People who race small model cars, fly model aircraft or build small robots need a stronger micro servo: a small position-controlled drive that turns a horn to a commanded angle. It must drop into machines they already own. They run these machines themselves, and open a servo at the bench to clean and grease it when it feels rough. Loads are mostly light and changing, with rare hard snags. Use is dry, with some dust; water protection is not asked for.

Existing mounts take a 23 × 12 mm body, which may be tilted in, and M2 screws on a 28 × 7 mm pattern. Horns have 25 teeth, 4.95 mm outside, and an M2.5 centre screw. The host has a three-way plug at 2.54 mm pitch, good for 3 A steady and 5 A peak.

The maker is a precision-drive firm with milling, turning, grinding, gear cutting, sheet metal work and plastics moulding. Its suppliers cover castings, forgings, metal powder parts, rubber, heat treatment, plating and electronics.

| Need | Target or limit |
|---|---|
| Torque at 8.4 V | 0.4 N m rated, 1.2 N m peak |
| Free speed at 8.4 V | 1,110°/s |
| Travel | ±90° for 500 to 2,500 µs pulses |
| Side load on the horn teeth | 120 N (peak torque at 10 mm radius) |
| Free play at the horn | at most 1.5° |
| Supply | 4.8 to 8.4 V, at most 5 A |
| Depth below the mounting face | at most 22.5 mm |
| Height above it | at most 13 mm |
| Length over the mounting ears | at most 35 mm |
| Mass with lead | at most 28 g |
| Volume | 5,000 a year |
| Factory cost | about €40, tooling spread over three years |

---

**What 12 mm of width has to carry**

1. **Power.** If torque falls evenly with speed, the output peaks at 1.2 N m × 19.4 rad/s ÷ 4 = 5.8 W. With about 72% gear efficiency, an estimate to be tested, and up to 8% lost in the output's bushes, the motor must give 8.8 W. I choose a bought 10 × 15 mm coreless motor: 45,000 rpm and 7.8 mN m at stall give 4,712 rad/s × 0.0078 ÷ 4 = 9.2 W.

2. **Worst load.** A snag puts 1.2 N m on the horn and 120 N sideways on the spline together. With the friction of the output's bushes, the train then carries up to 1.31 N m. This sizes the teeth, shaft and bearings. A snag at speed adds the rotor's inertia, still to be worked out.

**Fitting motor, sensor and gears into one body**

3. **The motor stands upright.** Lying down, it would take 15 of the 21.6 mm inside length. The remaining 6.6 mm is too short for the 8 mm sensor beside it, and the train would need a crown gear. Upright, it leaves room beside it for sensor and board, and every gear is a plain spur.

4. **Three case pieces.** A middle case carries the gears on its upper side and the motor, sensor and board on its lower side. A cover and a cup close it. Four M1.2 × 22 screws run from the base into the cover, so one screwdriver opens the case.

5. **Aluminium 6061-T6, milled.** At stall the third pinion's lower bush presses on its seat with 175 N ÷ (2.6 × 0.75 mm) = 90 MPa, and at rated torque with 30 MPa, under which a moulded plastic seat would creep. In steel the roughly 9 g case would weigh about 26 g and break the mass limit. Die casting loses on cost: the bush and motor seats would still need cutting from both sides, so three dies would come on top of much the same machining.

**Getting 240 : 1 past the output shaft**

6. **Four stages.** They are 10:53, 18:55, 10:45 and 10:33, together 240.5 : 1. Three equal stages would need 6.2 each. A 62-tooth last wheel of the same 10.32 mm diameter would have module 0.16 instead of 0.3, with nearly twice the root stress.

7. **Coarse teeth where the force is.** The last mesh carries 1.31 N m ÷ 4.95 mm = 265 N. Modules run 0.15, 0.15, 0.2 and 0.3. The last stage is thinned by only 0.01 mm per tooth, since its backlash reaches the horn undivided.

8. **Folding the train.** The first and third gears share one axis, 6.45 mm from the output. The third wheel is 9.28 mm across and runs into a 3.2 mm neck in the output shaft. The second gear's axis lies 0.78 mm from the motor's, so its lower bush sits on a bridge above the motor pinion, and its wheel hangs from a bell around that bridge.

9. **Output shaft and gear are separate.** The shaft is 42CrMo4, tempered tough. In the neck, stall gives 204 MPa of torsion and, with the side load, 289 MPa of bending: 456 MPa combined, before the fillet's notch effect. The gear is case-hardened 16MnCr5 for its flanks. A serration carries the torque between them.

**Bearings in what space is left**

10. **Output.** A phosphor-bronze bush of 6 × 10 × 2.5 sits in the cover, with 1.0 mm of wall beside it, and one of 3 × 8 × 3 in the deck; they bear 10.35 mm apart. The tooth force is 265 ÷ cos 25° = 292 N, about half on each. The 120 N side load adds up to 181 N above and 61 N below. Ball bearings of these sizes, an MR106 and a 693, would not hold that. Even without the bushes' friction, and each in its own worst direction, the upper would see 313 N against a static rating of about 218 N, and the lower 196 N against 180 N. Both bushes are bonded in, as a press fit could bulge the 0.35 mm of wall beside the third pinion's upper bush.

11. **Gear shafts.** Beside the output's upper bush, the third pinion's bearing could be at most 2.9 mm across, even with no wall between. No ball bearing that small carries the 196 N there at stall. In the second gear's 4.2 mm post, one would leave a journal of only about 1 mm. Both gear shafts therefore run in flanged phosphor-bronze bushes.

**Control and wiring**

12. An endless potentiometer under the output springs onto a flat on the shaft and reads the angle directly. The controller sets the ±90° range and limits current to 4.6 A: 7.56 mN m × 240.5 × 0.72 = 1.31 N m, of which the output's bushes take up to 0.11 N m. It follows the winding's heat and folds the current back at 110 °C.

13. The board lies in a rebate under the sensor, whose legs are soldered into it. Two short wires reach the motor. The three-wire lead leaves low through a rubber grommet, whose ears behind the wall take a pull.

**Making it at 5,000 a year**

- **Case pieces:** milled from bar in two set-ups each. The middle case's three gear-shaft seats are cut in one set-up, which keeps their centres true.
- **Third pinion and output gear:** turned, hobbed and case hardened. The pinion's journals are then ground; the gear's serrated bore is broached before hardening.
- **Motor pinion, first, second and third gears:** finer than our finest hob, so metal injection moulded in 16MnCr5. Gates on the wheels lie in 0.1 mm dimples, away from thrust faces.
- **Output shaft:** its spline is also too fine to hob, so it is moulded, tapped, tempered and ground on its journals.
- **Bushes:** turned and reamed.
- **Control board:** four layers, made and assembled by our electronics supplier.
- **Grommet and insulating sheet:** compression moulded and die cut.
- **Bought:** motor, sensor, screws and the lead with its plug.

**Putting it together**

1. Press the lower bush and one end bush into the middle case; bond in the output's lower bush.
2. Bond the pinion to the motor. Fit the motor from below and screw it from above.
3. Lay in the first gear, which its well centres, then the second.
4. Bond the third gear to its pinion and the output gear to its shaft.
5. Mesh these two groups, grease their lower journals and lower them together. The third wheel lies between the output gear and the shaft's collar, so neither can follow the other.
6. Press the other two gear-shaft bushes into the cover and bond in the output's upper bush. Grease the train and the upper journals, and fit the cover.
7. Fit the sensor from below, turned to the flat, then the board; solder.
8. Fit the cup with its sheet and grommet, and drive the four screws.

For service, those screws free the cover and give access to the gears. Bonded wheels are replaced with their shafts, and a worn output bush with its case piece.

**Check against the brief**

- **Rated torque, 0.4 N m:** met for changing loads: the motor needs about 2.5 of its 7.8 mN m. Steady lifting puts an estimated 4.6 W into the winding; how long it lasts before the controller cuts back is to be tested.
- **Peak torque, 1.2 N m:** to be tested. The output's bushes, at an estimated friction of 0.1, take up to 0.1 × (325 N × 3 mm + 86 N × 1.5 mm) = 0.11 N m. Motor and ratio make that up at 4.6 A, close to the 4.6 × 7.8 ÷ 7.56 = 4.7 A at which the motor stalls. Copper gains about 0.4% of resistance per °C, so a winding barely 10 °C warmer can no longer draw 4.6 A; the peak must be tested with the motor warm as well as cool. By this sum a warm one falls short: it needs a winding of lower resistance and, as fewer turns give less torque per ampere, a current limit nearer to 5 A. The last teeth are at the limit of case-hardened steel, with an estimated 2,400 MPa or more on the flanks, and must be tested with these bushes; if they fail, their face must widen. The third pinion's lower bush sees 175 N ÷ (1.8 × 0.75 mm) = 130 MPa, where its bronze may yield, so it needs a harder grade. The journal in it bends at about 730 MPa, to be checked with its notch. It is a rare event, not a duty.
- **Speed:** to be tested. The motor's rating gives 45,000 ÷ 240.5 = 187 rpm, or 1,123°/s, which leaves only 1% for friction in the gears and bushes. More than that calls for a faster winding, by at most 8%, as the current for the peak torque rises with it from 4.6 A towards the 5 A allowed.
- **Travel:** met by the controller. There is no mechanical stop.
- **Side load, 120 N at stall:** met in the bushes. Each in its own worst direction and inside its chamfers, the output's upper bush sees 325 N ÷ (6 × 2.2 mm) = 25 MPa, and the lower 208 N ÷ (3 × 2.8 mm) = 25 MPa. That is under a fifth of the 130 MPa or more at which phosphor bronze yields. At rated torque, with the 40 N that it puts on the same 10 mm radius, both see about 8 MPa. In the shaft's neck the fillet may raise the 456 MPa to about 700 MPa; the moulded steel's yield must be set above that.
- **Free play:** estimated at 1°; to be tested, with the output's bushes new and worn, as each 0.01 mm of play in them adds about 0.1°.
- **Supply:** met, 4.8 to 8.4 V and 4.6 A peak. The plug's 3 A steady rating means a stall must be short. So far only the winding's heat ends one; the controller must also time it.
- **Mounting:** met; body 23 × 12 mm, holes 2.2 mm on 28 × 7 mm. The lead's boot stands out 0.85 mm, so the servo tilts into its cut-out.
- **Depth, height, length:** met at 20.4, 11.6 and 31.8 mm, against 22.5, 13 and 35 mm.
- **Horn and plug:** met; 25 teeth, 4.95 mm, M2.5, and 2.54 mm pitch.
- **Mass:** to be weighed. The budget is 22.6 g; the pieces may add up to 24 g, or about 26 g with the wires. The board's parts, solder and grease come on top, against 28 g.
- **Dust:** seams and shaft have no seals. Cleaning is the remedy.
- **Volume:** processes are chosen for 5,000 a year.
- **Cost:** not costed. Milling without dies, gears moulded in one piece, and a bought motor and sensor serve it. The sum, moulds included, must be set against the €40 before release.

design.py (build123d, millimetres) builds the pieces and their assembly, and ends with product, the parts list, where each made piece names the folder of its shop programs. Its other words: bodies: what moves as one, the first standing still; joins: how the copies of a body hold; joints: a tree, each at 0 in the pose drawn; couples: gears, screws, belts and cables; cables: drawn only; order: each copy with the way it comes from, and how far; show: about six seconds of the product at work; yearly: how many are made in a year; spec: the ratings, loads, sizes and flows of such a product; drives: what moves each axis. Part 1 of 2:

FILE: design.py
import math
from collections import namedtuple

from build123d import *


# ---- Case, outside. The three case pieces share one origin, the middle of the base.
WIDTH, LENGTH, HEIGHT = 12, 23, 27.5
CORNER_R = 0.8
LOWER_SEAM, UPPER_SEAM = 8.4, 19.4
TOP_CHAMFER = 0.4
ROOT_R = 0.2
EDGE_BREAK = 0.1
BOSS_D, BOSS_TOP, BOSS_CHAMFER, SHAFT_HOLE_D = 9, 28.5, 0.4, 5.3
TAB_SPAN, TAB_Z, TAB_T, TAB_R = 31.8, 20.4, 1.5, 1.5
TAB_HOLE_D, TAB_HOLE_PITCH = 2.2, (7, 28)  # for M2 screws
TAB_SLOT_W, TAB_SLOT_PITCH = 2, 27
SCREW_PITCH = (10, 21)
RECESS_R, RECESS_DEPTH = 1.4, 0.6

# ---- Screws
CASE_THREAD, CASE_PITCH, CASE_SCREW_L = 1.2, 0.25, 22
CASE_HEAD_D, CASE_HEAD_H, CASE_HEAD_R = 1.8, 0.55, 0.5
CASE_CLEAR_D, CASE_TAP_DEPTH, CASE_DRILL_DEPTH = 1.3, 3.7, 4.3
SMALL_THREAD, SMALL_PITCH, SMALL_SCREW_L, SMALL_HEAD_D, SMALL_HEAD_H = 1.4, 0.3, 2.5, 2, 0.8
SMALL_CLEAR_D, SMALL_BORE_D, SMALL_TAP_DEPTH, SMALL_DRILL_DEPTH = 1.5, 2.1, 2.4, 3.3
DRILL_POINT = 140

# ---- Gear train, from the motor to the output: 240.5 : 1
# Shift, addendum and dedendum are in modules; the thinning comes off each tooth, for backlash.
Teeth = namedtuple("Teeth", "module angle count shift addendum dedendum thinning")
Stage = namedtuple("Stage", "pinion wheel")


def spur_stage(module, angle, counts, shifts, addenda, dedendum, thinning):
    return Stage(*(Teeth(module, angle, *own, dedendum, thinning) for own in zip(counts, shifts, addenda)))


def centres(stage):
    return stage.pinion.module * (stage.pinion.count + stage.wheel.count) / 2


# The fast stages have deep roots, and bear 0.05 either way on their centres; the slow ones have stout teeth
STAGE_1 = spur_stage(0.15, 20, (10, 53), (0.3, -0.35), (0.95, 1), 1.4, 0.02)
STAGE_2 = spur_stage(0.15, 20, (18, 55), (0.4, -0.35), (1, 1), 1.4, 0.02)
STAGE_3 = spur_stage(0.2, 25, (10, 45), (0.3, -0.3), (0.85, 1), 1.25, 0.02)
STAGE_4 = spur_stage(0.3, 25, (10, 33), (0.3, -0.3), (0.9, 1), 1.25, 0.01)
OUTPUT_Y = 5.5
MIDDLE_Y = OUTPUT_Y - centres(STAGE_4)  # axis of the first and third gear
END_Y = MIDDLE_Y - centres(STAGE_3)  # axis of the second gear
MOTOR_Y = MIDDLE_Y - centres(STAGE_1)

# ---- Case, inside
WALL, ROOM_R = 0.7, 3.5  # of cover and cup
LIP_H, LIP_PLAY, LIP_GAP = 0.6, 0.02, 6  # locating lips of the middle case
LEAD_IN, SMALL_LEAD_IN = 0.3, 0.15  # the small one on thin walls and fine journals
ROOF_Z, WELL_Z, DECK_Z = 24.5, 16.9, 15.9  # roof and floor of the gear room, and the underside of that floor
OUTPUT_WELL_D, FIRST_WELL_D, SECOND_WELL_D = 10.6, 8.3, 8.7
BRIDGE_D, BRIDGE_Z = 4.2, UPPER_SEAM + LIP_H  # carries the second gear over the motor pinion
PINION_ROOM_D, PINION_ROOM_Z = 2.3, 18.2
BAY_WALL, BAY_Z = 1.6, 11.5  # room for the sensor and the board's parts
CUP_FLOOR, SUMP_Z = 1, 0.7  # the floor is sunk under the motor
MOTOR_ROOM_L, WIRE_ROOM_END, WIRE_ROOM_R = 10.5, 10.3, 1.6  # the cup under its ledges
NOTCH_W = 5  # for the grommet, down to the cup's floor

# ---- Bronze bushes of the two gear shafts
Bush = namedtuple("Bush", "bore seat flange shank")
LOWER_BUSH, UPPER_BUSH, END_BUSH = Bush(1.8, 2.6, 3.2, 0.95), Bush(1.5, 2.2, 2.7, 1.8), Bush(1.2, 2, 2.4, 1.3)
FLANGE_T, REAM_ROOM = 0.15, 0.7  # each seat is drilled deeper than its bush
BUSH_PRESS, JOURNAL_PLAY, THRUST_GAP = 0.015, 0.015, 0.05  # in each seat, off each journal, at each thrust face

# ---- Bronze bushes of the output (bore, outside, width); the shaft's shoulders run a thrust gap off them
UPPER_BEARING, LOWER_BEARING = (6, 10, 2.5), (3, 8, 3)
UPPER_BEARING_Z, LOWER_BEARING_Z = ROOF_Z, WELL_Z - LOWER_BEARING[2]
RING_GAP, SHOULDER_W, RELIEF_H = 0.04, 0.4, 0.1  # the first is round the shafts of motor and sensor
SEAT_PLAY = 0.01  # filled by the bond; a press fit could bulge the thin wall beside the third pinion's bush
UPPER_JOURNAL_D, LOWER_JOURNAL_D = UPPER_BEARING[0] - JOURNAL_PLAY, LOWER_BEARING[0] - JOURNAL_PLAY
UPPER_SEAT_D, LOWER_SEAT_D = UPPER_BEARING[1] + SEAT_PLAY, LOWER_BEARING[1] + SEAT_PLAY
SHOULDER_Z = UPPER_BEARING_Z + THRUST_GAP + UPPER_BEARING[2]

# ---- Gears, at their heights in the case
# The last stage is hobbed. The motor pinion and the three wheels before it are finer than the finest hob, so they are moulded in steel
MOTOR_PINION_Z, MOTOR_PINION_L, GLUE_PLAY = 16.55, 1.5, 0.02
FIRST_GEAR_Z, FIRST_FACE, FIRST_HUB_D, FIRST_BORE_D = WELL_Z + FLANGE_T + THRUST_GAP, 0.6, 2.3, 1.82
SECOND_WHEEL_Z, SECOND_FACE, SECOND_HUB_D, SECOND_COLLAR_D = 17.9, 0.8, 2.2, 1.6
BELL_D, BELL_TOP, BELL_R, BELL_ROOM_D, BELL_ROOM_Z = 6.6, 22, 0.6, 4.6, 20.6
BELL_JOURNAL_PLAY = 0.03  # the lightly loaded journal inside the bell is not ground
THIRD_WHEEL_Z, THIRD_FACE, THIRD_SEAT_D, THIRD_COLLAR_D = 22.4, 1.75, 3.2, 2.3
OUTPUT_WHEEL_Z, OUTPUT_FACE = 18.9, 3.25
JOURNAL_R, TOOTH_CHAMFER = 0.15, 0.1
# The hardened third and output wheel slide on their toothed seats with the bond's play; the third's hole also clears the hobbed roots
THIRD_HOLE = STAGE_4.pinion._replace(dedendum=1.1, thinning=STAGE_4.pinion.thinning - GLUE_PLAY)
DIMPLE_D, DIMPLE_H, DIMPLE_R = 1, 0.1, 3  # each gate lies sunk, away from the thrust faces
THIRD_PINION_Z = WELL_Z - LOWER_BUSH.shank + 2 * THRUST_GAP
SECOND_HUB_Z, UPPER_THRUST_Z = BRIDGE_Z + FLANGE_T + THRUST_GAP, ROOF_Z - FLANGE_T - THRUST_GAP

# ---- Output shaft. Spline: 25 teeth, 4.95 outside, the micro servo horn standard; the wheel's seat has the same teeth.
SPLINE_TEETH, SPLINE_D, SPLINE_ROOT_D, SPLINE_LANDS = 25, 4.95, 4.2, (0.1, 0.06)
SPLINE_TOP, SPLINE_CHAMFER = 32, 0.45
HORN_THREAD, HORN_PITCH, HORN_SINK_D = 2.5, 0.45, 2.7
HORN_TAP_DEPTH, HORN_DRILL_DEPTH = 4.2, 5.2
NECK_D, NECK_R, COLLAR_H = 3.2, 0.3, 0.2  # the third wheel runs in the neck
STOP_D, STOP_H, STOP_ROOM_D = 5.9, 0.65, 6  # the wheel slides up to this flange, which is bonded in its room
SHAFT_Z, FLAT_L, FLAT_DEPTH = 11.2, 2.3, 0.5  # the flat turns the sensor

# ---- Motor, sensor, board and lead
MOTOR_D, MOTOR_L, MOTOR_SHAFT_D = 10, 15, 0.8
MOTOR_SCREW_PITCH, MOTOR_TAP_DEPTH, MOTOR_SCREW_Z = 7, 2.2, 16.7
MOTOR_NOSE_D, MOTOR_NOSE_H, MOTOR_TAG_R, MOTOR_TAG_ANGLE, MOTOR_TAG_Z = 3.5, 0.5, 5.5, 35, 0.6
MOTOR_ROOM_D, NOSE_SEAT_D = MOTOR_D + 0.1, MOTOR_NOSE_D + 0.02  # the nose centres the motor
NOSE_SEAT_Z = DECK_Z + MOTOR_NOSE_H + RELIEF_H
SENSOR_D, SENSOR_H, SENSOR_Z, SENSOR_EAR_T = 8, 3.2, 13.1, 0.6
SENSOR_SEAT_D, SENSOR_SEAT_Z = SENSOR_D + 0.1, SENSOR_Z + 0.2  # its two ears bear on the case
SENSOR_SCREWS = [(-3.1, 0.7), (3.1, 0.7)]
ROTOR_D, ROTOR_L, ROTOR_FLOOR, ROTOR_GRIP = 4.2, 2.5, 0.3, 0.04  # the sensor's hollow shaft springs on the flat
SENSOR_LEG_D, SENSOR_LEGS = 0.5, [(-3.3, OUTPUT_Y + 1.5 * k) for k in (-1, 0, 1)]
BOARD_W, BOARD_Y, BOARD_R, BOARD_T, BOARD_MOTOR_GAP = 9.6, (-1.8, 10.3), (1, 3), 0.8, 0.3
BOARD_Z, BOARD_PLAY = LOWER_SEAM - BOARD_T, 0.05  # it lies in a rebate of the lower lips
LEDGE_Z = BOARD_Z - 0.1  # the cup's ledges shut it in
WIRE_D, MOTOR_WIRE_D = 1.1, 0.8
LEAD_Z, LEAD_LOOP = 2.3, (6.4, 4.6)  # the lead leaves low, from a slack loop under the board
LEAD_PADS = [(1.4 * k, 8.5) for k in (-1, 0, 1)]  # ground, supply, signal
MOTOR_PADS = [(-3.6, -0.5), (3.6, -0.5)]
WIRE_HOLE_D, LEG_HOLE_D = 0.8, 0.7
SHEET_T, SHEET_GAP = 0.2, 0.1
BOOT_W, BOOT_H, BOOT_L, BOOT_R, BOOT_TAPER = 6.2, 2.8, 0.85, 1.1, 5
EARS_W, EARS_T = 7, 1  # behind the cup's wall
LEAD_GRIP, NOTCH_GRIP, LIP_GRIP, BOARD_GRIP = 0.2, 0.3, 0.15, 0.2  # the grommet is squeezed by lead, middle case and board
PLUG_L, PLUG_W, PLUG_T, PLUG_PITCH = 14, 7.9, 2.7, 2.54  # JR servo plug, for 0.64 square pins

# The lead's middle wire: x, y, z and the ribbon's twist. It stands on edge where it bends.
LEAD_ROUTE = [
    (0, WIRE_ROOM_END - EARS_T, LEAD_Z, 0), (0, 14, LEAD_Z, 0), (0, 23, 3.2, 30), (-1, 33, 4.9, 65), (-7.5, 42, 5.4, 90),
    (-13.2, 47, 5, 90), (-24.7, 54.5, 4, 90), (-36.4, 60.5, 3.3, 90), (-48.3, 65, 2.7, 90), (-59.8, 67.4, 2, 90),
    (-88, 68, 1.7, 90), (-114, 58, 1.7, 90), (-128, 36, 1.7, 90), (-121, 13, 1.7, 90), (-102, 3, 1.7, 135),
    (-88, 2, PLUG_T / 2, 180),
]
PLUG_AT = (-76, 2, PLUG_T / 2)

BELOW, ABOVE = (Align.CENTER, Align.CENTER, Align.MAX), (Align.CENTER, Align.CENTER, Align.MIN)
UP, DOWN = [0, 0, 1], [0, 0, -1]
SCREW_PLACES = [(sx * SCREW_PITCH[0] / 2, sy * SCREW_PITCH[1] / 2) for sx, sy in ((-1, -1), (1, -1), (1, 1), (-1, 1))]
MOTOR_SCREWS = [(side * MOTOR_SCREW_PITCH / 2, MOTOR_Y) for side in (-1, 1)]


def level(z):
    return Plane.XY.offset(z)


def polar(r, angle):
    return (r * math.cos(angle), r * math.sin(angle))


def upward_face(edges):
    face = Face(Wire(edges))
    return face if face.normal_at().Z > 0 else -face


def tip_d(teeth):
    return teeth.module * (teeth.count + 2 * teeth.shift + 2 * teeth.addendum)


def tooth_flank(teeth, top_d):
    """One flank of the tooth on +x as (radius, angle): the bottom of the gap, the end of the root's round, and five points of the involute."""
    alpha, pitch_r = math.radians(teeth.angle), teeth.module * teeth.count / 2
    base_r, root_r = pitch_r * math.cos(alpha), pitch_r + teeth.module * (teeth.shift - teeth.dedendum)
    thickness = teeth.module * (math.pi / 2 + 2 * teeth.shift * math.tan(alpha)) - teeth.thinning
    half = thickness / (2 * pitch_r) + math.tan(alpha) - alpha
    # The root is one full round, tangent to both flanks; under the base circle they run radially
    gap, start = math.pi / teeth.count - half, 0
    for _ in range(100):
        start = max(0, root_r / base_r - math.tan(math.pi / 4 - (gap + start) / 2))
    end = math.sqrt((top_d / 2 / base_r) ** 2 - 1)
    rolls = [start + (end - start) * k / 4 for k in range(5)]
    involute = [(base_r * math.hypot(1, roll), half - roll + math.atan(roll)) for roll in rolls]
    foot = involute[0] if start else (root_r / math.tan(math.pi / 4 - gap / 2), half)
    return [(root_r, math.pi / teeth.count), foot, *involute]


def gear_outline(teeth, top_d):
    """Involute teeth out to top_d, the first on +x."""
    root, foot, *involute = tooth_flank(teeth, top_d)
    step, edges = 2 * math.pi / teeth.count, []
    for k in range(teeth.count):
        def at(corner, side):
            return Vector(polar(corner[0], k * step + side * corner[1]))

        for side in (-1, 1):
            if foot != involute[0]:
                edges.append(Edge.make_line(at(foot, side), at(involute[0], side)))
            edges.append(Edge.make_spline([at(corner, side) for corner in involute]))
        edges.append(Edge.make_three_point_arc(at(involute[-1], -1), at(involute[-1], 0), at(involute[-1], 1)))
        edges.append(Edge.make_three_point_arc(at(foot, 1), at(root, 1), polar(foot[0], (k + 1) * step - foot[1])))
    return upward_face(edges)


def tooth_gaps(teeth):
    """What is cut from a blank to leave its teeth."""
    with BuildSketch(mode=Mode.PRIVATE) as gaps:
        Circle(tip_d(teeth) / 2 + teeth.module)
        add(gear_outline(teeth, tip_d(teeth) + teeth.module / 10), mode=Mode.SUBTRACT)
    return gaps.sketch


def serration_lands(play=0):
    """Start, middle and end of each tip and root of the spline, in turn; play is added to both diameters."""
    lands = list(zip((SPLINE_D + play, SPLINE_ROOT_D + play), SPLINE_LANDS)) * SPLINE_TEETH
    return [[polar(d / 2, k * math.pi / SPLINE_TEETH + side * land / d) for side in (-1, 0, 1)] for k, (d, land) in enumerate(lands)]


def serration(play=0):
    lands = serration_lands(play)
    flanks = [Edge.make_line(before[-1], land[0]) for before, land in zip(lands[-1:] + lands, lands)]
    return upward_face(flanks + [Edge.make_three_point_arc(*land) for land in lands])


def turned(points):
    """A solid of revolution about z from its (radius, z) corners."""
    return Solid.revolve(Face(Wire.make_polygon([(r, 0, z) for r, z in points])), 360, Axis.Z)


def blank(corners, base):
    """A turned blank from the (radius, height in the case) corners of its outside, with z = 0 at the height base."""
    return turned([(r, z - base) for r, z in [(0, corners[0][1]), *corners, (0, corners[-1][1])]])


def circles(part, d, *heights):
    return [e for e in part.edges().filter_by(GeomType.CIRCLE) if abs(e.radius - d / 2) < 1e-4 and any(abs(e.arc_center.Z - z) < 1e-4 for z in heights)]


def point_h(d):
    return d / 2 / math.tan(math.radians(DRILL_POINT / 2))


def tapped_hole(thread, pitch, tap_depth, drill_depth):
    """A blind tapped hole that runs up from z = 0."""
    core_d = thread - pitch
    return turned([(0, 0), (thread / 2, 0), (thread / 2, tap_depth), (core_d / 2, tap_depth), (core_d / 2, drill_depth), (0, drill_depth + point_h(core_d))])


def seat(d, depth, lead_in):
    """A flat-bottomed bore from z = 0 with a chamfered mouth; it runs down if depth is negative."""
    return turned([(0, 0), (d / 2 + lead_in, 0), (d / 2, math.copysign(lead_in, depth)), (d / 2, depth), (0, depth)])


def room_r(wall):
    """The corners of all rooms in the case share their centres."""
    return ROOM_R + WALL - wall


def room_outline(wall, near=None, far=None, radius=None):
    """A room inside walls of that thickness; near and far shorten it."""
    near, far = near or wall - LENGTH / 2, far or LENGTH / 2 - wall
    with BuildSketch(mode=Mode.PRIVATE) as outline:
        with Locations((0, (near + far) / 2)):
            RectangleRounded(WIDTH - 2 * wall, far - near, radius or room_r(wall))
    return outline.sketch


def board_outline(play=0):
    with BuildSketch(mode=Mode.PRIVATE) as outline:
        with Locations((0, sum(BOARD_Y) / 2)):
            Rectangle(BOARD_W + 2 * play, BOARD_Y[1] - BOARD_Y[0] + 2 * play)
        fillet(outline.vertices().group_by(Axis.Y)[-1], BOARD_R[1] + play)
        fillet(outline.vertices().group_by(Axis.Y)[0], BOARD_R[0] + play)
    return outline.sketch


def make_gear_cover():
    with BuildPart() as tabs:
        with BuildSketch(level(TAB_Z)):
            RectangleRounded(WIDTH, TAB_SPAN, TAB_R)
            with GridLocations(*TAB_HOLE_PITCH, 2, 2):
                Circle(TAB_HOLE_D / 2, mode=Mode.SUBTRACT)
            with Locations((0, TAB_SPAN / 2), (0, -TAB_SPAN / 2)):
                SlotCenterToCenter(TAB_SPAN - TAB_SLOT_PITCH, TAB_SLOT_W, rotation=90, mode=Mode.SUBTRACT)
        extrude(amount=TAB_T)
        chamfer(tabs.edges().group_by(Axis.Z)[-1], EDGE_BREAK)
    with BuildPart() as tab_roots:
        with BuildSketch(level(TAB_Z)):
            Rectangle(WIDTH + 2, LENGTH + 1)
        extrude(amount=TAB_T)
        with BuildSketch(level(TAB_Z + TAB_T)):
            RectangleRounded(WIDTH, LENGTH, CORNER_R)
        extrude(amount=1)
        fillet(tab_roots.faces().filter_by(Axis.Z).sort_by(Axis.Z)[1].inner_wires()[0].edges(), ROOT_R)
        Box(WIDTH - 3 * EDGE_BREAK, TAB_SPAN, HEIGHT, align=ABOVE, mode=Mode.INTERSECT)
    with BuildPart() as cover:
        with BuildSketch(level(UPPER_SEAM)):
            RectangleRounded(WIDTH, LENGTH, CORNER_R)
        extrude(amount=HEIGHT - UPPER_SEAM)
        chamfer(cover.edges().group_by(Axis.Z)[-1], TOP_CHAMFER)
        add([tabs.part, tab_roots.part])
        # Boss round the output
        with BuildSketch(level(HEIGHT)), Locations((0, OUTPUT_Y)):
            Circle(BOSS_D / 2)
        extrude(amount=BOSS_TOP - HEIGHT)
        chamfer(cover.edges().group_by(Axis.Z)[-1], BOSS_CHAMFER)
        fillet(circles(cover, BOSS_D, HEIGHT), ROOT_R)
        # Gear room
        with BuildSketch(level(UPPER_SEAM)):
            add(room_outline(WALL))
        extrude(amount=ROOF_Z - UPPER_SEAM, mode=Mode.SUBTRACT)
        chamfer(cover.faces().sort_by(Axis.Z)[0].inner_wires()[0].edges(), SMALL_LEAD_IN)
        # Seat of the output's upper bush; the relief behind its shoulder clears the journal's end
        with Locations((0, OUTPUT_Y, ROOF_Z)):
            add(seat(UPPER_SEAT_D, SHOULDER_Z - ROOF_Z, EDGE_BREAK), mode=Mode.SUBTRACT)
            Cylinder(UPPER_SEAT_D / 2 - SHOULDER_W, SHOULDER_Z + RELIEF_H - ROOF_Z, align=ABOVE, mode=Mode.SUBTRACT)
            Cylinder(SHAFT_HOLE_D / 2, BOSS_TOP - ROOF_Z, align=ABOVE, mode=Mode.SUBTRACT)
        # Seats of the bushes
        for y, bush in ((MIDDLE_Y, UPPER_BUSH), (END_Y, END_BUSH)):
            with Locations((0, y, ROOF_Z)):
                add(seat(bush.seat, bush.shank + REAM_ROOM, EDGE_BREAK), mode=Mode.SUBTRACT)
        with Locations(*[(x, y, UPPER_SEAM) for x, y in SCREW_PLACES]):
            add(tapped_hole(CASE_THREAD, CASE_PITCH, CASE_TAP_DEPTH, CASE_DRILL_DEPTH), mode=Mode.SUBTRACT)
    return cover.part


def make_middle_case():
    with BuildPart() as case:
        with BuildSketch(level(LOWER_SEAM)):
            RectangleRounded(WIDTH, LENGTH, CORNER_R)
        extrude(amount=UPPER_SEAM - LOWER_SEAM)
        chamfer(case.edges().group_by(Axis.Z)[0], EDGE_BREAK)
        # The upper lips locate the cover
        with BuildSketch(level(UPPER_SEAM)):
            add(room_outline(WALL + LIP_PLAY))
            Rectangle(LIP_GAP, LENGTH, mode=Mode.SUBTRACT)
            with Locations((0, OUTPUT_Y)):
                Rectangle(WIDTH, LIP_GAP, mode=Mode.SUBTRACT)
        extrude(amount=LIP_H)
        # The lower lips locate the cup outside and the board inside
        with BuildSketch(level(LOWER_SEAM)):
            add(room_outline(WALL + LIP_PLAY))
            add(board_outline(BOARD_PLAY), mode=Mode.SUBTRACT)
            Rectangle(LIP_GAP, LENGTH, align=(Align.CENTER, Align.MAX), mode=Mode.SUBTRACT)
            with Locations((0, MOTOR_Y)):
                Rectangle(WIDTH, LIP_GAP, mode=Mode.SUBTRACT)
        extrude(amount=-BOARD_T)
        # Wells of the three low wheels; the bridge stands in the second
        with BuildSketch(level(WELL_Z)):
            with Locations((0, END_Y)):
                Circle(SECOND_WELL_D / 2)
                Circle(BRIDGE_D / 2, mode=Mode.SUBTRACT)
            with Locations((0, OUTPUT_Y)):
                Circle(OUTPUT_WELL_D / 2)
        extrude(amount=BRIDGE_Z - WELL_Z, mode=Mode.SUBTRACT)
        with Locations((0, END_Y, UPPER_SEAM)):
            Cylinder(BRIDGE_D / 2, LIP_H, align=ABOVE)
        with Locations((0, MIDDLE_Y, WELL_Z)):
            Cylinder(FIRST_WELL_D / 2, BRIDGE_Z - WELL_Z, align=ABOVE, mode=Mode.SUBTRACT)
        # Seats of the output's lower bush and of the gear shafts' bushes
        with Locations((0, OUTPUT_Y, WELL_Z)):
            add(seat(LOWER_SEAT_D, -LOWER_BEARING[2], LEAD_IN), mode=Mode.SUBTRACT)
            Cylinder(LOWER_SEAT_D / 2 - SHOULDER_W, WELL_Z - SENSOR_SEAT_Z, align=BELOW, mode=Mode.SUBTRACT)
        for y, z, bush in ((MIDDLE_Y, WELL_Z, LOWER_BUSH), (END_Y, BRIDGE_Z, END_BUSH)):
            with Locations((0, y, z)):
                add(seat(bush.seat, -bush.shank - REAM_ROOM, EDGE_BREAK), mode=Mode.SUBTRACT)
        # Bay, motor room and sensor seat, from below
        with BuildSketch(level(BOARD_Z)):
            add(room_outline(BAY_WALL, near=MOTOR_Y - room_r(BAY_WALL)))
        extrude(amount=BAY_Z - BOARD_Z, mode=Mode.SUBTRACT)
        with Locations((0, MOTOR_Y, BOARD_Z)):
            add(seat(MOTOR_ROOM_D, DECK_Z - BOARD_Z, LEAD_IN), mode=Mode.SUBTRACT)
        with Locations((0, MOTOR_Y, DECK_Z)):
            add(seat(NOSE_SEAT_D, NOSE_SEAT_Z - DECK_Z, EDGE_BREAK), mode=Mode.SUBTRACT)
            Cylinder(PINION_ROOM_D / 2, PINION_ROOM_Z - DECK_Z, align=ABOVE, mode=Mode.SUBTRACT)
        with Locations((0, OUTPUT_Y, BAY_Z)):
            add(seat(SENSOR_SEAT_D, SENSOR_SEAT_Z - BAY_Z, SMALL_LEAD_IN), mode=Mode.SUBTRACT)
        # Screw holes
        with Locations(*[(x, y, BAY_Z) for x, y in SENSOR_SCREWS]):
            add(tapped_hole(SMALL_THREAD, SMALL_PITCH, SMALL_TAP_DEPTH, SMALL_DRILL_DEPTH), mode=Mode.SUBTRACT)
        with Locations(*[(x, y, MOTOR_SCREW_Z) for x, y in MOTOR_SCREWS]):
            Cylinder(SMALL_BORE_D / 2, BRIDGE_Z - MOTOR_SCREW_Z, align=ABOVE, mode=Mode.SUBTRACT)
            Cylinder(SMALL_CLEAR_D / 2, MOTOR_SCREW_Z - DECK_Z, align=BELOW, mode=Mode.SUBTRACT)
        with Locations(*[(x, y, UPPER_SEAM) for x, y in SCREW_PLACES]):
            Cylinder(CASE_CLEAR_D / 2, UPPER_SEAM - LOWER_SEAM, align=BELOW, mode=Mode.SUBTRACT)
    return case.part


def wire_room(less=0, near=MOTOR_Y):
    """The cup's room under the board, between its ledges."""
    return room_outline(BAY_WALL + less, near, WIRE_ROOM_END - less, WIRE_ROOM_R - less)


def make_bottom_cup():
    with BuildPart() as cup:
        with BuildSketch():
            RectangleRounded(WIDTH, LENGTH, CORNER_R)
        extrude(amount=LOWER_SEAM)
        chamfer(cup.edges().group_by(Axis.Z)[-1], EDGE_BREAK)
        # Room for the lips and the board, and under it for the motor and the wires
        with BuildSketch(level(LEDGE_Z)):
            add(room_outline(WALL))
        extrude(amount=LOWER_SEAM, mode=Mode.SUBTRACT)
        chamfer(cup.faces().sort_by(Axis.Z)[-1].inner_wires()[0].edges(), SMALL_LEAD_IN)
        with BuildSketch(level(CUP_FLOOR)):
            add(room_outline(WALL, far=WALL + MOTOR_ROOM_L - LENGTH / 2))
            add(wire_room())
        extrude(amount=LEDGE_Z - CUP_FLOOR, mode=Mode.SUBTRACT)
        with Locations((0, MOTOR_Y, SUMP_Z)):
            Cylinder(MOTOR_ROOM_D / 2, CUP_FLOOR - SUMP_Z, align=ABOVE, mode=Mode.SUBTRACT)
        with Locations((0, LENGTH / 2, CUP_FLOOR)):
            Box(NOTCH_W, 2 * BAY_WALL, LOWER_SEAM, align=ABOVE, mode=Mode.SUBTRACT)
        # Open recesses for the screw heads
        with BuildSketch(), GridLocations(SCREW_PITCH[0] + 2 * RECESS_R, SCREW_PITCH[1] + 2 * RECESS_R, 2, 2):
            RectangleRounded(4 * RECESS_R, 4 * RECESS_R, RECESS_R)
        extrude(amount=RECESS_DEPTH, mode=Mode.SUBTRACT)
        with Locations(*SCREW_PLACES):
            Hole(CASE_CLEAR_D / 2)
    return cup.part


def journal(d, shoulder, end, lead_in=SMALL_LEAD_IN):
    """The corners of a journal, in the order of their heights."""
    return sorted([(d / 2, shoulder), (d / 2, end + math.copysign(lead_in, shoulder - end)), (d / 2 - lead_in, end)], key=lambda corner: corner[1])


def upper_journal(bush, stock):
    """The corners of the journal that runs in that bush of the cover."""
    return journal(bush.bore - JOURNAL_PLAY + 2 * stock, UPPER_THRUST_Z + stock, UPPER_THRUST_Z + FLANGE_T + bush.shank)


def rim(teeth, bottom, top, chamfers=(TOOTH_CHAMFER, TOOTH_CHAMFER)):
    """The corners of a gear's blank; the teeth's ends are chamfered where they slide into mesh."""
    r, (low, high) = tip_d(teeth) / 2, chamfers
    return list(dict.fromkeys([(r - low, bottom), (r, bottom + low), (r, top - high), (r - high, top)]))


def output_shaft_body(stock=0):
    """Without the horn screw's hole; stock is left on both journals and their shoulders."""
    hub_r, collar_r = LOWER_BEARING[0] / 2 + SHOULDER_W, UPPER_BEARING[0] / 2 + SHOULDER_W
    hub_z = WELL_Z + THRUST_GAP - stock
    neck_z, collar_z, spline_z = OUTPUT_WHEEL_Z + OUTPUT_FACE, UPPER_BEARING_Z - COLLAR_H, UPPER_BEARING_Z + UPPER_BEARING[2]
    spline_r = SPLINE_D / 2 + 0.01
    with BuildPart() as shaft:
        add(blank([
            *journal(LOWER_JOURNAL_D + 2 * stock, hub_z, SHAFT_Z, LEAD_IN), (hub_r, hub_z), (hub_r, OUTPUT_WHEEL_Z),
            (spline_r - LEAD_IN, OUTPUT_WHEEL_Z), (spline_r, OUTPUT_WHEEL_Z + LEAD_IN), (spline_r, neck_z - STOP_H),
            (STOP_D / 2, neck_z - STOP_H), (STOP_D / 2, neck_z), (NECK_D / 2, neck_z), (NECK_D / 2, collar_z),
            (collar_r, collar_z), (collar_r, UPPER_BEARING_Z + stock), *journal(UPPER_JOURNAL_D + 2 * stock, UPPER_BEARING_Z + stock, spline_z),
            (spline_r, spline_z), (spline_r, SPLINE_TOP - SPLINE_CHAMFER), (spline_r - SPLINE_CHAMFER, SPLINE_TOP)], SHAFT_Z))
        fillet(circles(shaft, NECK_D, neck_z - SHAFT_Z, collar_z - SHAFT_Z), NECK_R)
        # The wheel's seat and the spline
        for bottom, top in ((OUTPUT_WHEEL_Z, neck_z - STOP_H), (spline_z, SPLINE_TOP)):
            with BuildSketch(level(bottom - SHAFT_Z)):
                Circle(STOP_D / 2)
                add(serration(), mode=Mode.SUBTRACT)
            extrude(amount=top - bottom, mode=Mode.SUBTRACT)
        with Locations((LOWER_BEARING[0] - FLAT_DEPTH, 0)):
            Box(LOWER_BEARING[0], LOWER_BEARING[0], FLAT_L, align=ABOVE, mode=Mode.SUBTRACT)
    return shaft.part


def make_output_shaft():
    # Its spline is finer than the finest hob, so it is moulded in steel
    with BuildPart() as shaft:
        add(output_shaft_body())
        # M2.5 for the horn screw
        with Locations((0, 0, SPLINE_TOP - SHAFT_Z)):
            add(tapped_hole(HORN_THREAD, HORN_PITCH, HORN_TAP_DEPTH, HORN_DRILL_DEPTH), rotation=(180, 0, 0), mode=Mode.SUBTRACT)
            add(seat(HORN_THREAD, -HORN_PITCH, (HORN_SINK_D - HORN_THREAD) / 2), mode=Mode.SUBTRACT)
    return shaft.part


def make_output_gear():
    with BuildPart() as gear:
        add(blank(rim(STAGE_4.wheel, 0, OUTPUT_FACE), 0))
        with Locations((0, 0, OUTPUT_FACE)):
            Cylinder(STOP_ROOM_D / 2, STOP_H, align=BELOW, mode=Mode.SUBTRACT)
        with BuildSketch():
            add(tooth_gaps(STAGE_4.wheel))
            add(serration(GLUE_PLAY))
        extrude(amount=OUTPUT_FACE, mode=Mode.SUBTRACT)
    return gear.part


def third_pinion_profile(stock=0):
    """From the lower end up; stock is left on the journals, the wheel's seat, its shoulder and the upper thrust face."""
    seat_r, collar_r, seat_top = THIRD_SEAT_D / 2 + 2 * stock, THIRD_COLLAR_D / 2, THIRD_WHEEL_Z + THIRD_FACE
    return [*journal(LOWER_BUSH.bore - JOURNAL_PLAY + 2 * stock, OUTPUT_WHEEL_Z, THIRD_PINION_Z),
            *rim(STAGE_4.pinion, OUTPUT_WHEEL_Z, THIRD_WHEEL_Z + stock, (TOOTH_CHAMFER, 0)),
            *journal(2 * seat_r, THIRD_WHEEL_Z + stock, seat_top), (collar_r, seat_top), (collar_r, UPPER_THRUST_Z + stock),
            *upper_journal(UPPER_BUSH, stock)]


def make_third_pinion():
    """Solid with its journals; the lower one carries the first gear too. Its teeth run on, shortened, through the third wheel."""
    with BuildPart() as pinion:
        add(blank(third_pinion_profile(), THIRD_PINION_Z))
        fillet(circles(pinion, LOWER_BUSH.bore - JOURNAL_PLAY, OUTPUT_WHEEL_Z - THIRD_PINION_Z), JOURNAL_R)
        fillet(circles(pinion, UPPER_BUSH.bore - JOURNAL_PLAY, UPPER_THRUST_Z - THIRD_PINION_Z), EDGE_BREAK)
        with BuildSketch(level(OUTPUT_WHEEL_Z - THIRD_PINION_Z)):
            add(tooth_gaps(STAGE_4.pinion))
        extrude(amount=THIRD_WHEEL_Z + THIRD_FACE - OUTPUT_WHEEL_Z, mode=Mode.SUBTRACT)
    return pinion.part


def make_third_gear():
    with BuildPart() as gear:
        add(blank(rim(STAGE_3.wheel, 0, THIRD_FACE, (0, 0)), 0))
        with BuildSketch():
            add(tooth_gaps(STAGE_3.wheel))
            add(gear_outline(THIRD_HOLE, THIRD_SEAT_D + GLUE_PLAY))
        extrude(amount=THIRD_FACE, mode=Mode.SUBTRACT)
        with Locations((DIMPLE_R, 0)):
            Cylinder(DIMPLE_D / 2, DIMPLE_H, align=ABOVE, mode=Mode.SUBTRACT)
    return gear.part


def make_second_gear(stock=0):
    """Solid with its journals; stock is left on the upper one and its thrust face."""
    base, pinion_top, lower_d = SECOND_WHEEL_Z, THIRD_WHEEL_Z + THIRD_FACE, END_BUSH.bore - BELL_JOURNAL_PLAY
    with BuildPart() as gear:
        # The bell reaches down over the bridge
        Cylinder(BELL_D / 2, BELL_TOP - base, align=ABOVE)
        fillet(gear.edges().group_by(Axis.Z)[-1], BELL_R)
        Cylinder(tip_d(STAGE_2.wheel) / 2, SECOND_FACE, align=ABOVE)
        Cylinder(BELL_ROOM_D / 2, BELL_ROOM_Z - base, align=ABOVE, mode=Mode.SUBTRACT)
        add(blank([*journal(lower_d, SECOND_HUB_Z, SECOND_HUB_Z - FLANGE_T - END_BUSH.shank), (SECOND_HUB_D / 2, SECOND_HUB_Z), (SECOND_HUB_D / 2, BELL_TOP),
                   *rim(STAGE_3.pinion, BELL_TOP, pinion_top, (0, TOOTH_CHAMFER)), (SECOND_COLLAR_D / 2, pinion_top),
                   (SECOND_COLLAR_D / 2, UPPER_THRUST_Z + stock), *upper_journal(END_BUSH, stock)], base))
        fillet(circles(gear, lower_d, SECOND_HUB_Z - base) + circles(gear, END_BUSH.bore - JOURNAL_PLAY + 2 * stock, UPPER_THRUST_Z + stock - base), EDGE_BREAK)
        for teeth, bottom, top in ((STAGE_2.wheel, base, base + SECOND_FACE), (STAGE_3.pinion, BELL_TOP, pinion_top)):
            with BuildSketch(level(bottom - base)):
                add(tooth_gaps(teeth))
            extrude(amount=top - bottom, mode=Mode.SUBTRACT)
        with Locations((DIMPLE_R, 0)):
            Cylinder(DIMPLE_D / 2, DIMPLE_H, align=ABOVE, mode=Mode.SUBTRACT)
    return gear.part


def make_first_gear(bore=FIRST_BORE_D):
    pinion_top, length = SECOND_WHEEL_Z + SECOND_FACE - FIRST_GEAR_Z, OUTPUT_WHEEL_Z - THRUST_GAP - FIRST_GEAR_Z
    with BuildPart() as gear:
        add(blank([*rim(STAGE_1.wheel, 0, FIRST_FACE, (0, 0)), *rim(STAGE_2.pinion, FIRST_FACE, pinion_top, (0, TOOTH_CHAMFER)),
                   (FIRST_HUB_D / 2, pinion_top), (FIRST_HUB_D / 2, length)], 0))
        for teeth, bottom, top in ((STAGE_1.wheel, 0, FIRST_FACE), (STAGE_2.pinion, FIRST_FACE, pinion_top)):
            with BuildSketch(level(bottom)):
                add(tooth_gaps(teeth))
            extrude(amount=top - bottom, mode=Mode.SUBTRACT)
        with Locations((0, 0, length)):
            add(seat(bore, -length, EDGE_BREAK), mode=Mode.SUBTRACT)
        with Locations((DIMPLE_R, 0)):
            Cylinder(DIMPLE_D / 2, DIMPLE_H, align=ABOVE, mode=Mode.SUBTRACT)
    return gear.part


def motor_pinion_body():
    """Without its bore."""
    with BuildPart() as pinion:
        with BuildSketch():
            add(gear_outline(STAGE_1.pinion, tip_d(STAGE_1.pinion)))
        extrude(amount=MOTOR_PINION_L)
    return pinion.part


def make_motor_pinion():
    with BuildPart() as pinion:
        add(motor_pinion_body())
        add(seat(MOTOR_SHAFT_D + GLUE_PLAY, MOTOR_PINION_L, EDGE_BREAK), mode=Mode.SUBTRACT)
    return pinion.part


def flanged_bush(bush):
    """The flange stands on z = 0, and the shank points down."""
    with BuildPart() as part:
        Cylinder((bush.seat + BUSH_PRESS) / 2, bush.shank, align=BELOW)
        chamfer(part.edges().group_by(Axis.Z)[0], EDGE_BREAK)
        Cylinder(bush.flange / 2, FLANGE_T, align=ABOVE)
        with Locations((0, 0, FLANGE_T)):
            add(seat(bush.bore, -FLANGE_T - bush.shank, EDGE_BREAK), mode=Mode.SUBTRACT)
    return part.part


def make_lower_bush():
    return flanged_bush(LOWER_BUSH)


def make_upper_bush():
    return flanged_bush(UPPER_BUSH)


def make_end_bush():
    return flanged_bush(END_BUSH)


def output_bush(bearing):
    """Plain, standing on z = 0."""
    bore, outside, width = bearing
    with BuildPart() as part:
        Cylinder(outside / 2, width, align=ABOVE)
        Hole(bore / 2)
        chamfer(part.edges().filter_by(GeomType.CIRCLE), EDGE_BREAK)
    return part.part


def make_upper_output_bush():
    return output_bush(UPPER_BEARING)


def make_lower_output_bush():
    return output_bush(LOWER_BEARING)


def make_control_board():
    with BuildPart() as board:
        with BuildSketch():
            add(board_outline())
            with Locations((0, MOTOR_Y)):
                Circle(MOTOR_D / 2 + BOARD_MOTOR_GAP, mode=Mode.SUBTRACT)
        extrude(amount=BOARD_T)
        with Locations(*LEAD_PADS):
            Hole(WIRE_HOLE_D / 2)
        with Locations(*SENSOR_LEGS, *MOTOR_PADS):
            Hole(LEG_HOLE_D / 2)
    return board.part


def make_insulating_sheet():
    with BuildPart() as sheet:
        with BuildSketch():
            with Locations((0, BOARD_Y[0])):
                Rectangle(WIDTH - 2 * (BAY_WALL + SHEET_GAP), WIRE_ROOM_END - EARS_T - SHEET_GAP - BOARD_Y[0], align=(Align.CENTER, Align.MIN))
            fillet(vertices().group_by(Axis.Y)[-1], WIRE_ROOM_R)
            with Locations((0, MOTOR_Y)):
                Circle(MOTOR_ROOM_D / 2 + SHEET_GAP, mode=Mode.SUBTRACT)
        extrude(amount=SHEET_T)
    return sheet.part


def make_grommet():
    """The origin lies at the lead's height over the middle of the base; the boot points to +y. The lead is bonded in its slot."""
    outward = Plane((0, LENGTH / 2, 0), x_dir=(1, 0, 0), z_dir=(0, 1, 0))
    floor, from_wall = CUP_FLOOR - LEAD_Z, (Align.CENTER, Align.MAX)
    with BuildPart() as grommet:
        # Its ears take a pull on the lead, and press the board into its rebate
        with BuildSketch(level(floor)):
            with Locations((0, WIRE_ROOM_END)):
                Rectangle(EARS_W, EARS_T, align=from_wall)
            add(wire_room(), mode=Mode.INTERSECT)
        extrude(amount=BOARD_Z + BOARD_GRIP - CUP_FLOOR)
        # It fills the notch, with a step under the lip
        for depth, top in ((LENGTH / 2 - WIRE_ROOM_END, BOARD_Z), (WALL + LIP_GRIP, LOWER_SEAM + NOTCH_GRIP)):
            with BuildSketch(level(floor)), Locations((0, LENGTH / 2)):
                Rectangle(NOTCH_W, depth, align=from_wall)
            extrude(amount=top - CUP_FLOOR)
        with BuildSketch(outward):
            RectangleRounded(BOOT_W, BOOT_H, BOOT_R)
        extrude(amount=BOOT_L, taper=BOOT_TAPER)
        with BuildSketch(outward):
            SlotOverall(3 * WIRE_D, WIRE_D - LEAD_GRIP)
        extrude(amount=2 * BAY_WALL, both=True, mode=Mode.SUBTRACT)
    return grommet.part


# ---- Bought parts


def make_motor():
    with BuildPart() as can:
        Cylinder(MOTOR_D / 2, MOTOR_L, align=BELOW)
        fillet(can.edges().filter_by(GeomType.CIRCLE), 0.3)
        Cylinder(MOTOR_NOSE_D / 2, MOTOR_NOSE_H, align=ABOVE)
        with Locations((0, 0, MOTOR_TAG_Z - MOTOR_L)), PolarLocations(MOTOR_TAG_R - 0.3, 2, 90 - MOTOR_TAG_ANGLE, 4 * MOTOR_TAG_ANGLE):
            Box(1.4, 1, 0.2)
        with GridLocations(MOTOR_SCREW_PITCH, 0, 2, 1):
            Cylinder(SMALL_THREAD / 2, MOTOR_TAP_DEPTH, align=BELOW, mode=Mode.SUBTRACT)
        with Locations((0, 0, MOTOR_NOSE_H)):
            Cylinder((MOTOR_SHAFT_D + RING_GAP) / 2, MOTOR_L - 0.5, align=BELOW, mode=Mode.SUBTRACT)
    return can.part


def make_motor_shaft():
    with BuildPart() as shaft:
        with BuildSketch(level(1 + RELIEF_H - MOTOR_L)):
            Circle(MOTOR_SHAFT_D / 2)
        extrude(amount=MOTOR_PINION_Z + MOTOR_PINION_L - DECK_Z + MOTOR_L - 1 - RELIEF_H)
        chamfer(shaft.edges().group_by(Axis.Z)[-1], EDGE_BREAK)
    return shaft.part


def make_sensor():
    """The origin lies on the axis, in the front face."""
    with BuildPart() as sensor:
        Cylinder(SENSOR_D / 2, SENSOR_H, align=BELOW)
        chamfer(sensor.edges().group_by(Axis.Z)[-1], LEAD_IN)
        with BuildSketch(level(BAY_Z - SENSOR_Z)):
            for ear in [Vector(x, y - OUTPUT_Y) for x, y in SENSOR_SCREWS]:
                SlotCenterPoint(0.7 * ear, ear, SMALL_HEAD_D + 0.3)
                with Locations(ear):
                    Circle(SMALL_CLEAR_D / 2, mode=Mode.SUBTRACT)
        extrude(amount=-SENSOR_EAR_T)
        with Locations(*[(x, y - OUTPUT_Y, -SENSOR_H) for x, y in SENSOR_LEGS]):
            Cylinder(SENSOR_LEG_D / 2, SENSOR_Z - SENSOR_H - BOARD_Z + 0.6, align=BELOW)
        Cylinder((ROTOR_D + RING_GAP) / 2, ROTOR_L + RELIEF_H, align=BELOW, mode=Mode.SUBTRACT)
    return sensor.part


def make_sensor_shaft():
    with BuildPart() as rotor:
        Cylinder(ROTOR_D / 2, ROTOR_L, align=BELOW)
        with BuildSketch():
            Circle(LOWER_BEARING[0] / 2)
            with Locations((LOWER_BEARING[0] - FLAT_DEPTH - ROTOR_GRIP, 0)):
                Rectangle(LOWER_BEARING[0], LOWER_BEARING[0], mode=Mode.SUBTRACT)
        extrude(amount=ROTOR_FLOOR - ROTOR_L, mode=Mode.SUBTRACT)
        chamfer(rotor.faces().sort_by(Axis.Z)[-1].inner_wires()[0].edges(), LEAD_IN)
    return rotor.part


def make_case_screw():
    with BuildPart() as screw:
        Cylinder(CASE_HEAD_D / 2, CASE_HEAD_H, align=ABOVE)
        fillet(screw.edges().group_by(Axis.Z)[-1], CASE_HEAD_R)
        Cylinder(CASE_THREAD / 2, CASE_SCREW_L, align=BELOW)
        chamfer(screw.edges().group_by(Axis.Z)[0], 0.6 * CASE_PITCH)
        with BuildSketch(level(CASE_HEAD_H)):
            Rectangle(1.1, 0.25)
            Rectangle(0.25, 1.1)
        extrude(amount=-0.4, mode=Mode.SUBTRACT)
    return screw.part


def make_small_screw():
    with BuildPart() as screw:
        Cylinder(SMALL_HEAD_D / 2, SMALL_HEAD_H, align=ABOVE)
        fillet(screw.edges().group_by(Axis.Z)[-1], 0.3)
        with Locations((0, 0, SMALL_HEAD_H)):
            Box(2 * SMALL_HEAD_D, 0.35, SMALL_HEAD_H, mode=Mode.SUBTRACT)
        Cylinder(SMALL_THREAD / 2, SMALL_SCREW_L, align=BELOW)
        chamfer(screw.edges().group_by(Axis.Z)[0], 0.6 * SMALL_PITCH)
    return screw.part


def make_plug():
    """The wires enter at x = 0 and the pins at the far end; two chamfers key it."""
    with BuildPart() as plug:
        Box(PLUG_L, PLUG_W, PLUG_T, align=(Align.MIN, Align.CENTER, Align.CENTER))
        chamfer(plug.edges().filter_by(Axis.X).group_by(Axis.Z)[0], 0.6)
        with GridLocations(0, PLUG_PITCH, 1, 3):
            Box(6, 1.7, 1.7, mode=Mode.SUBTRACT)
            with Locations((PLUG_L, 0, 0)):
                Box(12, 0.9, 0.9, mode=Mode.SUBTRACT)
            with Locations((8.5, 0, PLUG_T / 2)):
                Box(3, 1.5, 1, mode=Mode.SUBTRACT)
    return plug.part


def pinion_turn(stage, wheel_turn, toward):
    """The angle at which a pinion meshes with its wheel; toward is the direction from the wheel to the pinion."""
    return toward + 180 + 180 / stage.pinion.count + (toward - wheel_turn) * stage.wheel.count / stage.pinion.count


def lead_wire(side):
    """One wire of the ribbon, from its pad to its socket in the plug; side is 1, 0 or -1."""
    spine = [Vector(p[:3]) for p in LEAD_ROUTE] + [Vector(PLUG_AT)]
    points = [["case", [*LEAD_PADS[1 + side], BOARD_Z], [0, -1, -1]], ["case", [side * WIRE_D, *LEAD_LOOP], DOWN]]
    for k, (*_, twist) in enumerate(LEAD_ROUTE):
        way = ((spine[k + 1] - spine[k]).normalized() + (spine[k] - spine[k - 1]).normalized()).normalized() if k > 1 else Vector(0, 1, 0)
        across = way.cross(Vector(0, 0, 1)).normalized() * math.cos(math.radians(twist)) + Vector(0, 0, math.sin(math.radians(twist)))
        points.append(["case", list(spine[k] + across * side * WIRE_D), list(way)])
    return points + [["case", [PLUG_AT[0] + x, PLUG_AT[1] + side * PLUG_PITCH, PLUG_AT[2]], [1, 0, 0]] for x in (0, 2.9)]


def motor_wire(pad):
    x, y = polar(MOTOR_TAG_R, math.radians(90 - math.copysign(MOTOR_TAG_ANGLE, pad[0])))
    return [["case", [x, MOTOR_Y + y, DECK_Z - MOTOR_L + MOTOR_TAG_Z + 0.1], UP], ["case", [*pad, BOARD_Z], UP]]

OUTPUT_TURN = 90
THIRD_TURN = pinion_turn(STAGE_4, OUTPUT_TURN, -90)
SECOND_TURN = pinion_turn(STAGE_3, THIRD_TURN, -90)
FIRST_TURN = pinion_turn(STAGE_2, SECOND_TURN, 90)
MOTOR_TURN = pinion_turn(STAGE_1, FIRST_TURN, -90)

if __name__ == "__main__":
    case_screw, small_screw, end_bush = make_case_screw(), make_small_screw(), make_end_bush()
    assembly = Compound(children=[
        Location() * make_middle_case(),  # Middle case-1
        Location() * make_gear_cover(),  # Gear cover-1
        Location() * make_bottom_cup(),  # Bottom cup-1
        Location((0, OUTPUT_Y, SHAFT_Z), (0, 0, OUTPUT_TURN)) * make_output_shaft(),  # Output shaft-1
        Location((0, OUTPUT_Y, OUTPUT_WHEEL_Z), (0, 0, OUTPUT_TURN)) * make_output_gear(),  # Output gear-1
        Location((0, MIDDLE_Y, THIRD_PINION_Z), (0, 0, THIRD_TURN)) * make_third_pinion(),  # Third pinion-1
        Location((0, MIDDLE_Y, THIRD_WHEEL_Z), (0, 0, THIRD_TURN)) * make_third_gear(),  # Third gear-1
        Location((0, END_Y, SECOND_WHEEL_Z), (0, 0, SECOND_TURN)) * make_second_gear(),  # Second gear-1
        Location((0, MIDDLE_Y, FIRST_GEAR_Z), (0, 0, FIRST_TURN)) * make_first_gear(),  # First gear-1
        Location((0, MOTOR_Y, MOTOR_PINION_Z), (0, 0, MOTOR_TURN)) * make_motor_pinion(),  # Motor pinion-1
        Location((0, MOTOR_Y, DECK_Z)) * make_motor(),  # Motor-1
        Location((0, MOTOR_Y, DECK_Z)) * make_motor_shaft(),  # Motor shaft-1
        Location((0, OUTPUT_Y, SENSOR_Z)) * make_sensor(),  # Sensor-1
        Location((0, OUTPUT_Y, SENSOR_Z), (0, 0, OUTPUT_TURN)) * make_sensor_shaft(),  # Sensor shaft-1
        Location((0, OUTPUT_Y, UPPER_BEARING_Z + THRUST_GAP)) * make_upper_output_bush(),  # Upper output bush-1
        Location((0, OUTPUT_Y, LOWER_BEARING_Z)) * make_lower_output_bush(),  # Lower output bush-1
        Location((0, MIDDLE_Y, WELL_Z)) * make_lower_bush(),  # Lower bush-1
        Location((0, MIDDLE_Y, ROOF_Z), (180, 0, 0)) * make_upper_bush(),  # Upper bush-1
        Location((0, END_Y, BRIDGE_Z)) * end_bush,  # End bush-1
        Location((0, END_Y, ROOF_Z), (180, 0, 0)) * end_bush,  # End bush-2
        Location((0, 0, BOARD_Z)) * make_control_board(),  # Control board-1
        Location((0, 0, CUP_FLOOR)) * make_insulating_sheet(),  # Insulating sheet-1
        Location((0, 0, LEAD_Z)) * make_grommet(),  # Grommet-1
        Location(PLUG_AT) * make_plug(),  # Plug-1
        *[Location((x, y, RECESS_DEPTH), (180, 0, 0)) * case_screw for x, y in SCREW_PLACES],  # Case screw
        Location((*MOTOR_SCREWS[0], MOTOR_SCREW_Z)) * small_screw,  # Small screw-1
        Location((*MOTOR_SCREWS[1], MOTOR_SCREW_Z)) * small_screw,  # Small screw-2
        Location((*SENSOR_SCREWS[0], BAY_Z - SENSOR_EAR_T), (180, 0, 0)) * small_screw,  # Small screw-3
        Location((*SENSOR_SCREWS[1], BAY_Z - SENSOR_EAR_T), (180, 0, 0)) * small_screw,  # Small screw-4
    ])

ALUMINIUM, GEAR_STEEL, TOUGH_STEEL, BRONZE = "aluminium 6061-T6", "case-hardening steel 16MnCr5", "alloy steel 42CrMo4", "phosphor bronze"
MOTOR = "coreless motor 10 x 15, shaft 0.8, 8.4 V, 45000 rpm, 7.8 mN m at stall"
SENSOR = "servo potentiometer 8 mm, 5k linear, endless, hollow shaft 3 with sprung flat"
CASE_SCREWS = [f"Case screw-{k}" for k in (1, 3, 2, 4)]


def thread(male, d, pitch, start, depth):
    return {"male": male, "d": d, "pitch": pitch, "from": list(start), "to": [start[0], start[1], start[2] + depth]}


def gear_hinge(name, y, z):
    return {"name": name, "type": "hinge", "on": "case", "moves": name, "at": [0, y, z], "axis": UP}


def mesh(follows, drive, stage, between):
    return {"follows": follows, "drive": drive, "ratio": -stage.wheel.count / stage.pinion.count, "between": between}


product = {
    "name": "Micro servo",
    "yearly": 5000,
    "pieces": {
        "Gear cover": {"folder": "gear_cover", "material": ALUMINIUM, "finish": "aluminium",
                       "threads": [thread(False, CASE_THREAD, CASE_PITCH, (x, y, UPPER_SEAM), CASE_TAP_DEPTH) for x, y in SCREW_PLACES]},
        "Middle case": {"folder": "middle_case", "material": ALUMINIUM, "finish": "#b8101a anodised aluminium",
                        "threads": [thread(False, SMALL_THREAD, SMALL_PITCH, (x, y, BAY_Z), SMALL_TAP_DEPTH) for x, y in SENSOR_SCREWS]},
        "Bottom cup": {"folder": "bottom_cup", "material": ALUMINIUM, "finish": "aluminium"},
        "Output shaft": {"folder": "output_shaft", "material": TOUGH_STEEL, "finish": "blackened steel"},
        "Output gear": {"folder": "output_gear", "material": GEAR_STEEL, "finish": "steel"},
        "Third pinion": {"folder": "third_pinion", "material": GEAR_STEEL, "finish": "steel"},
        "Third gear": {"folder": "third_gear", "material": GEAR_STEEL, "finish": "steel"},
        "Second gear": {"folder": "second_gear", "material": GEAR_STEEL, "finish": "steel"},
        "First gear": {"folder": "first_gear", "material": GEAR_STEEL, "finish": "steel"},
        "Motor pinion": {"folder": "motor_pinion", "material": GEAR_STEEL, "finish": "steel"},
        "Lower bush": {"folder": "lower_bush", "material": BRONZE, "finish": "bronze"},
        "Upper bush": {"folder": "upper_bush", "material": BRONZE, "finish": "bronze"},
        "End bush": {"folder": "end_bush", "material": BRONZE, "finish": "bronze"},
        "Upper output bush": {"folder": "upper_output_bush", "material": BRONZE, "finish": "bronze"},
        "Lower output bush": {"folder": "lower_output_bush", "material": BRONZE, "finish": "bronze"},
        "Control board": {"folder": "control_board", "material": "FR4", "finish": "green plastic"},
        "Insulating sheet": {"folder": "insulating_sheet", "material": "PET", "finish": "#c8862a plastic"},
        "Grommet": {"folder": "grommet", "material": "rubber NBR", "finish": "black rubber"},
        "Motor": {"bought": MOTOR, "material": "steel", "finish": "nickel", "grams": 5.4,
                  "threads": [thread(False, SMALL_THREAD, SMALL_PITCH, (x, 0, 0), -MOTOR_TAP_DEPTH) for x, _ in MOTOR_SCREWS]},
        "Motor shaft": {"bought": MOTOR, "material": "stainless steel", "finish": "steel", "grams": 0.06},
        "Sensor": {"bought": SENSOR, "material": "PBT", "finish": "#2f6f4f plastic", "grams": 0.3},
        "Sensor shaft": {"bought": SENSOR, "material": "acetal (POM)", "finish": "black plastic", "grams": 0.04},
        "Case screw": {"bought": "pan head screw M1.2 x 22, head 1.8, cross recess, locking patch", "material": "steel", "finish": "nickel", "grams": 0.17,
                       "threads": [thread(True, CASE_THREAD, CASE_PITCH, (0, 0, 0), -CASE_SCREW_L)]},
        "Small screw": {"bought": "spectacle screw M1.4 x 2.5, head 2, slotted, stainless, locking patch", "material": "stainless steel 304", "finish": "stainless steel", "grams": 0.041,
                        "threads": [thread(True, SMALL_THREAD, SMALL_PITCH, (0, 0, 0), -SMALL_SCREW_L)]},
        "Plug": {"bought": "JR servo plug, 3 sockets at 2.54, keyed, 8.4 V DC, 3 A steady, 5 A peak", "material": "PA6", "finish": "black plastic", "grams": 0.4},
    },
    "bodies": {
        "case": ["Middle case-1"],
        "output": ["Output shaft-1", "Output gear-1", "Sensor shaft-1"],
        "third gear": ["Third pinion-1", "Third gear-1"],
        "second gear": ["Second gear-1"],
        "first gear": ["First gear-1"],
        "rotor": ["Motor shaft-1", "Motor pinion-1"],
    },
    "joins": [
        ["Motor pinion-1", "Motor shaft-1", "glue"],
        # The teeth of both seats carry the torque; retaining compound fills their play and keeps each wheel on its shoulder
        ["Third gear-1", "Third pinion-1", "glue"],
        ["Output gear-1", "Output shaft-1", "glue"],
        ["Lower output bush-1", "Middle case-1", "glue"],
        ["Upper output bush-1", "Gear cover-1", "glue"],
        ["Lower bush-1", "Middle case-1", "press"],
        ["End bush-1", "Middle case-1", "press"],
        ["Upper bush-1", "Gear cover-1", "press"],
        ["End bush-2", "Gear cover-1", "press"],
        ["Control board-1", "Sensor-1", "solder"],
        ["Insulating sheet-1", "Bottom cup-1", "glue"],
    ],
    "joints": [
        # The range is the controller's; nothing stops the output
        {**gear_hinge("output", OUTPUT_Y, UPPER_BEARING_Z), "range": [-90, 90]},
        gear_hinge("third gear", MIDDLE_Y, THIRD_WHEEL_Z),
        gear_hinge("second gear", END_Y, BRIDGE_Z),
        gear_hinge("first gear", MIDDLE_Y, FIRST_GEAR_Z),
        gear_hinge("rotor", MOTOR_Y, DECK_Z),
    ],
    "couples": [
        mesh("third gear", "output", STAGE_4, ["Third pinion-1", "Output gear-1"]),
        mesh("second gear", "third gear", STAGE_3, ["Second gear-1", "Third gear-1"]),
        mesh("first gear", "second gear", STAGE_2, ["First gear-1", "Second gear-1"]),
        mesh("rotor", "first gear", STAGE_1, ["Motor pinion-1", "First gear-1"]),
    ],
    # 45000 rpm / 240.5 = 187 rpm. The controller limits the current to 4.6 A: 7.56 mN m x 240.5 x 0.72 = 1.31 N m, less up to 0.11 N m in the output's bushes.
    # Holding the rated torque puts 0.8 to 1.6 W into the winding, and lifting it 4.6 W. From the shunt R6 and the thermistor RT1 beside the motor
    # the controller follows the winding's heat, and folds the current back at 110 C, in a stall or under a steady load.
    "drives": [{"joint": "output", "by": ["Motor-1", "Motor shaft-1"], "rated": 0.4, "peak": 1.2, "speed": 1110, "brake": False}],
    # Supply rail: 4.8 to 8.4 V from the host through the plug, on the red and black wires to J1; 0.17 A free, 4.6 A at the limit.
    # Logic rail: 3.3 V, 10 mA, from the regulator U2, for the controller U1, the sensor and the thermistor.
    # Motor: the MOSFET bridge Q1 to Q4 (5 A steady), through the two short wires from J2; all its current returns through the shunt.
    # Sensor: its three legs stand in the board at RV1; the wiper goes to the controller's converter.
    # Command: 500 to 2500 us on the white wire. There is no brake or stop button; the host cuts the supply.
    "cables": [
        {"d": WIRE_D, "finish": "black rubber", "through": lead_wire(-1)},
        {"d": WIRE_D, "finish": "#d01820 plastic", "through": lead_wire(0)},
        {"d": WIRE_D, "finish": "white plastic", "through": lead_wire(1)},
        {"d": MOTOR_WIRE_D, "finish": "#d01820 plastic", "through": motor_wire(MOTOR_PADS[0])},
        {"d": MOTOR_WIRE_D, "finish": "blue plastic", "through": motor_wire(MOTOR_PADS[1])},
    ],
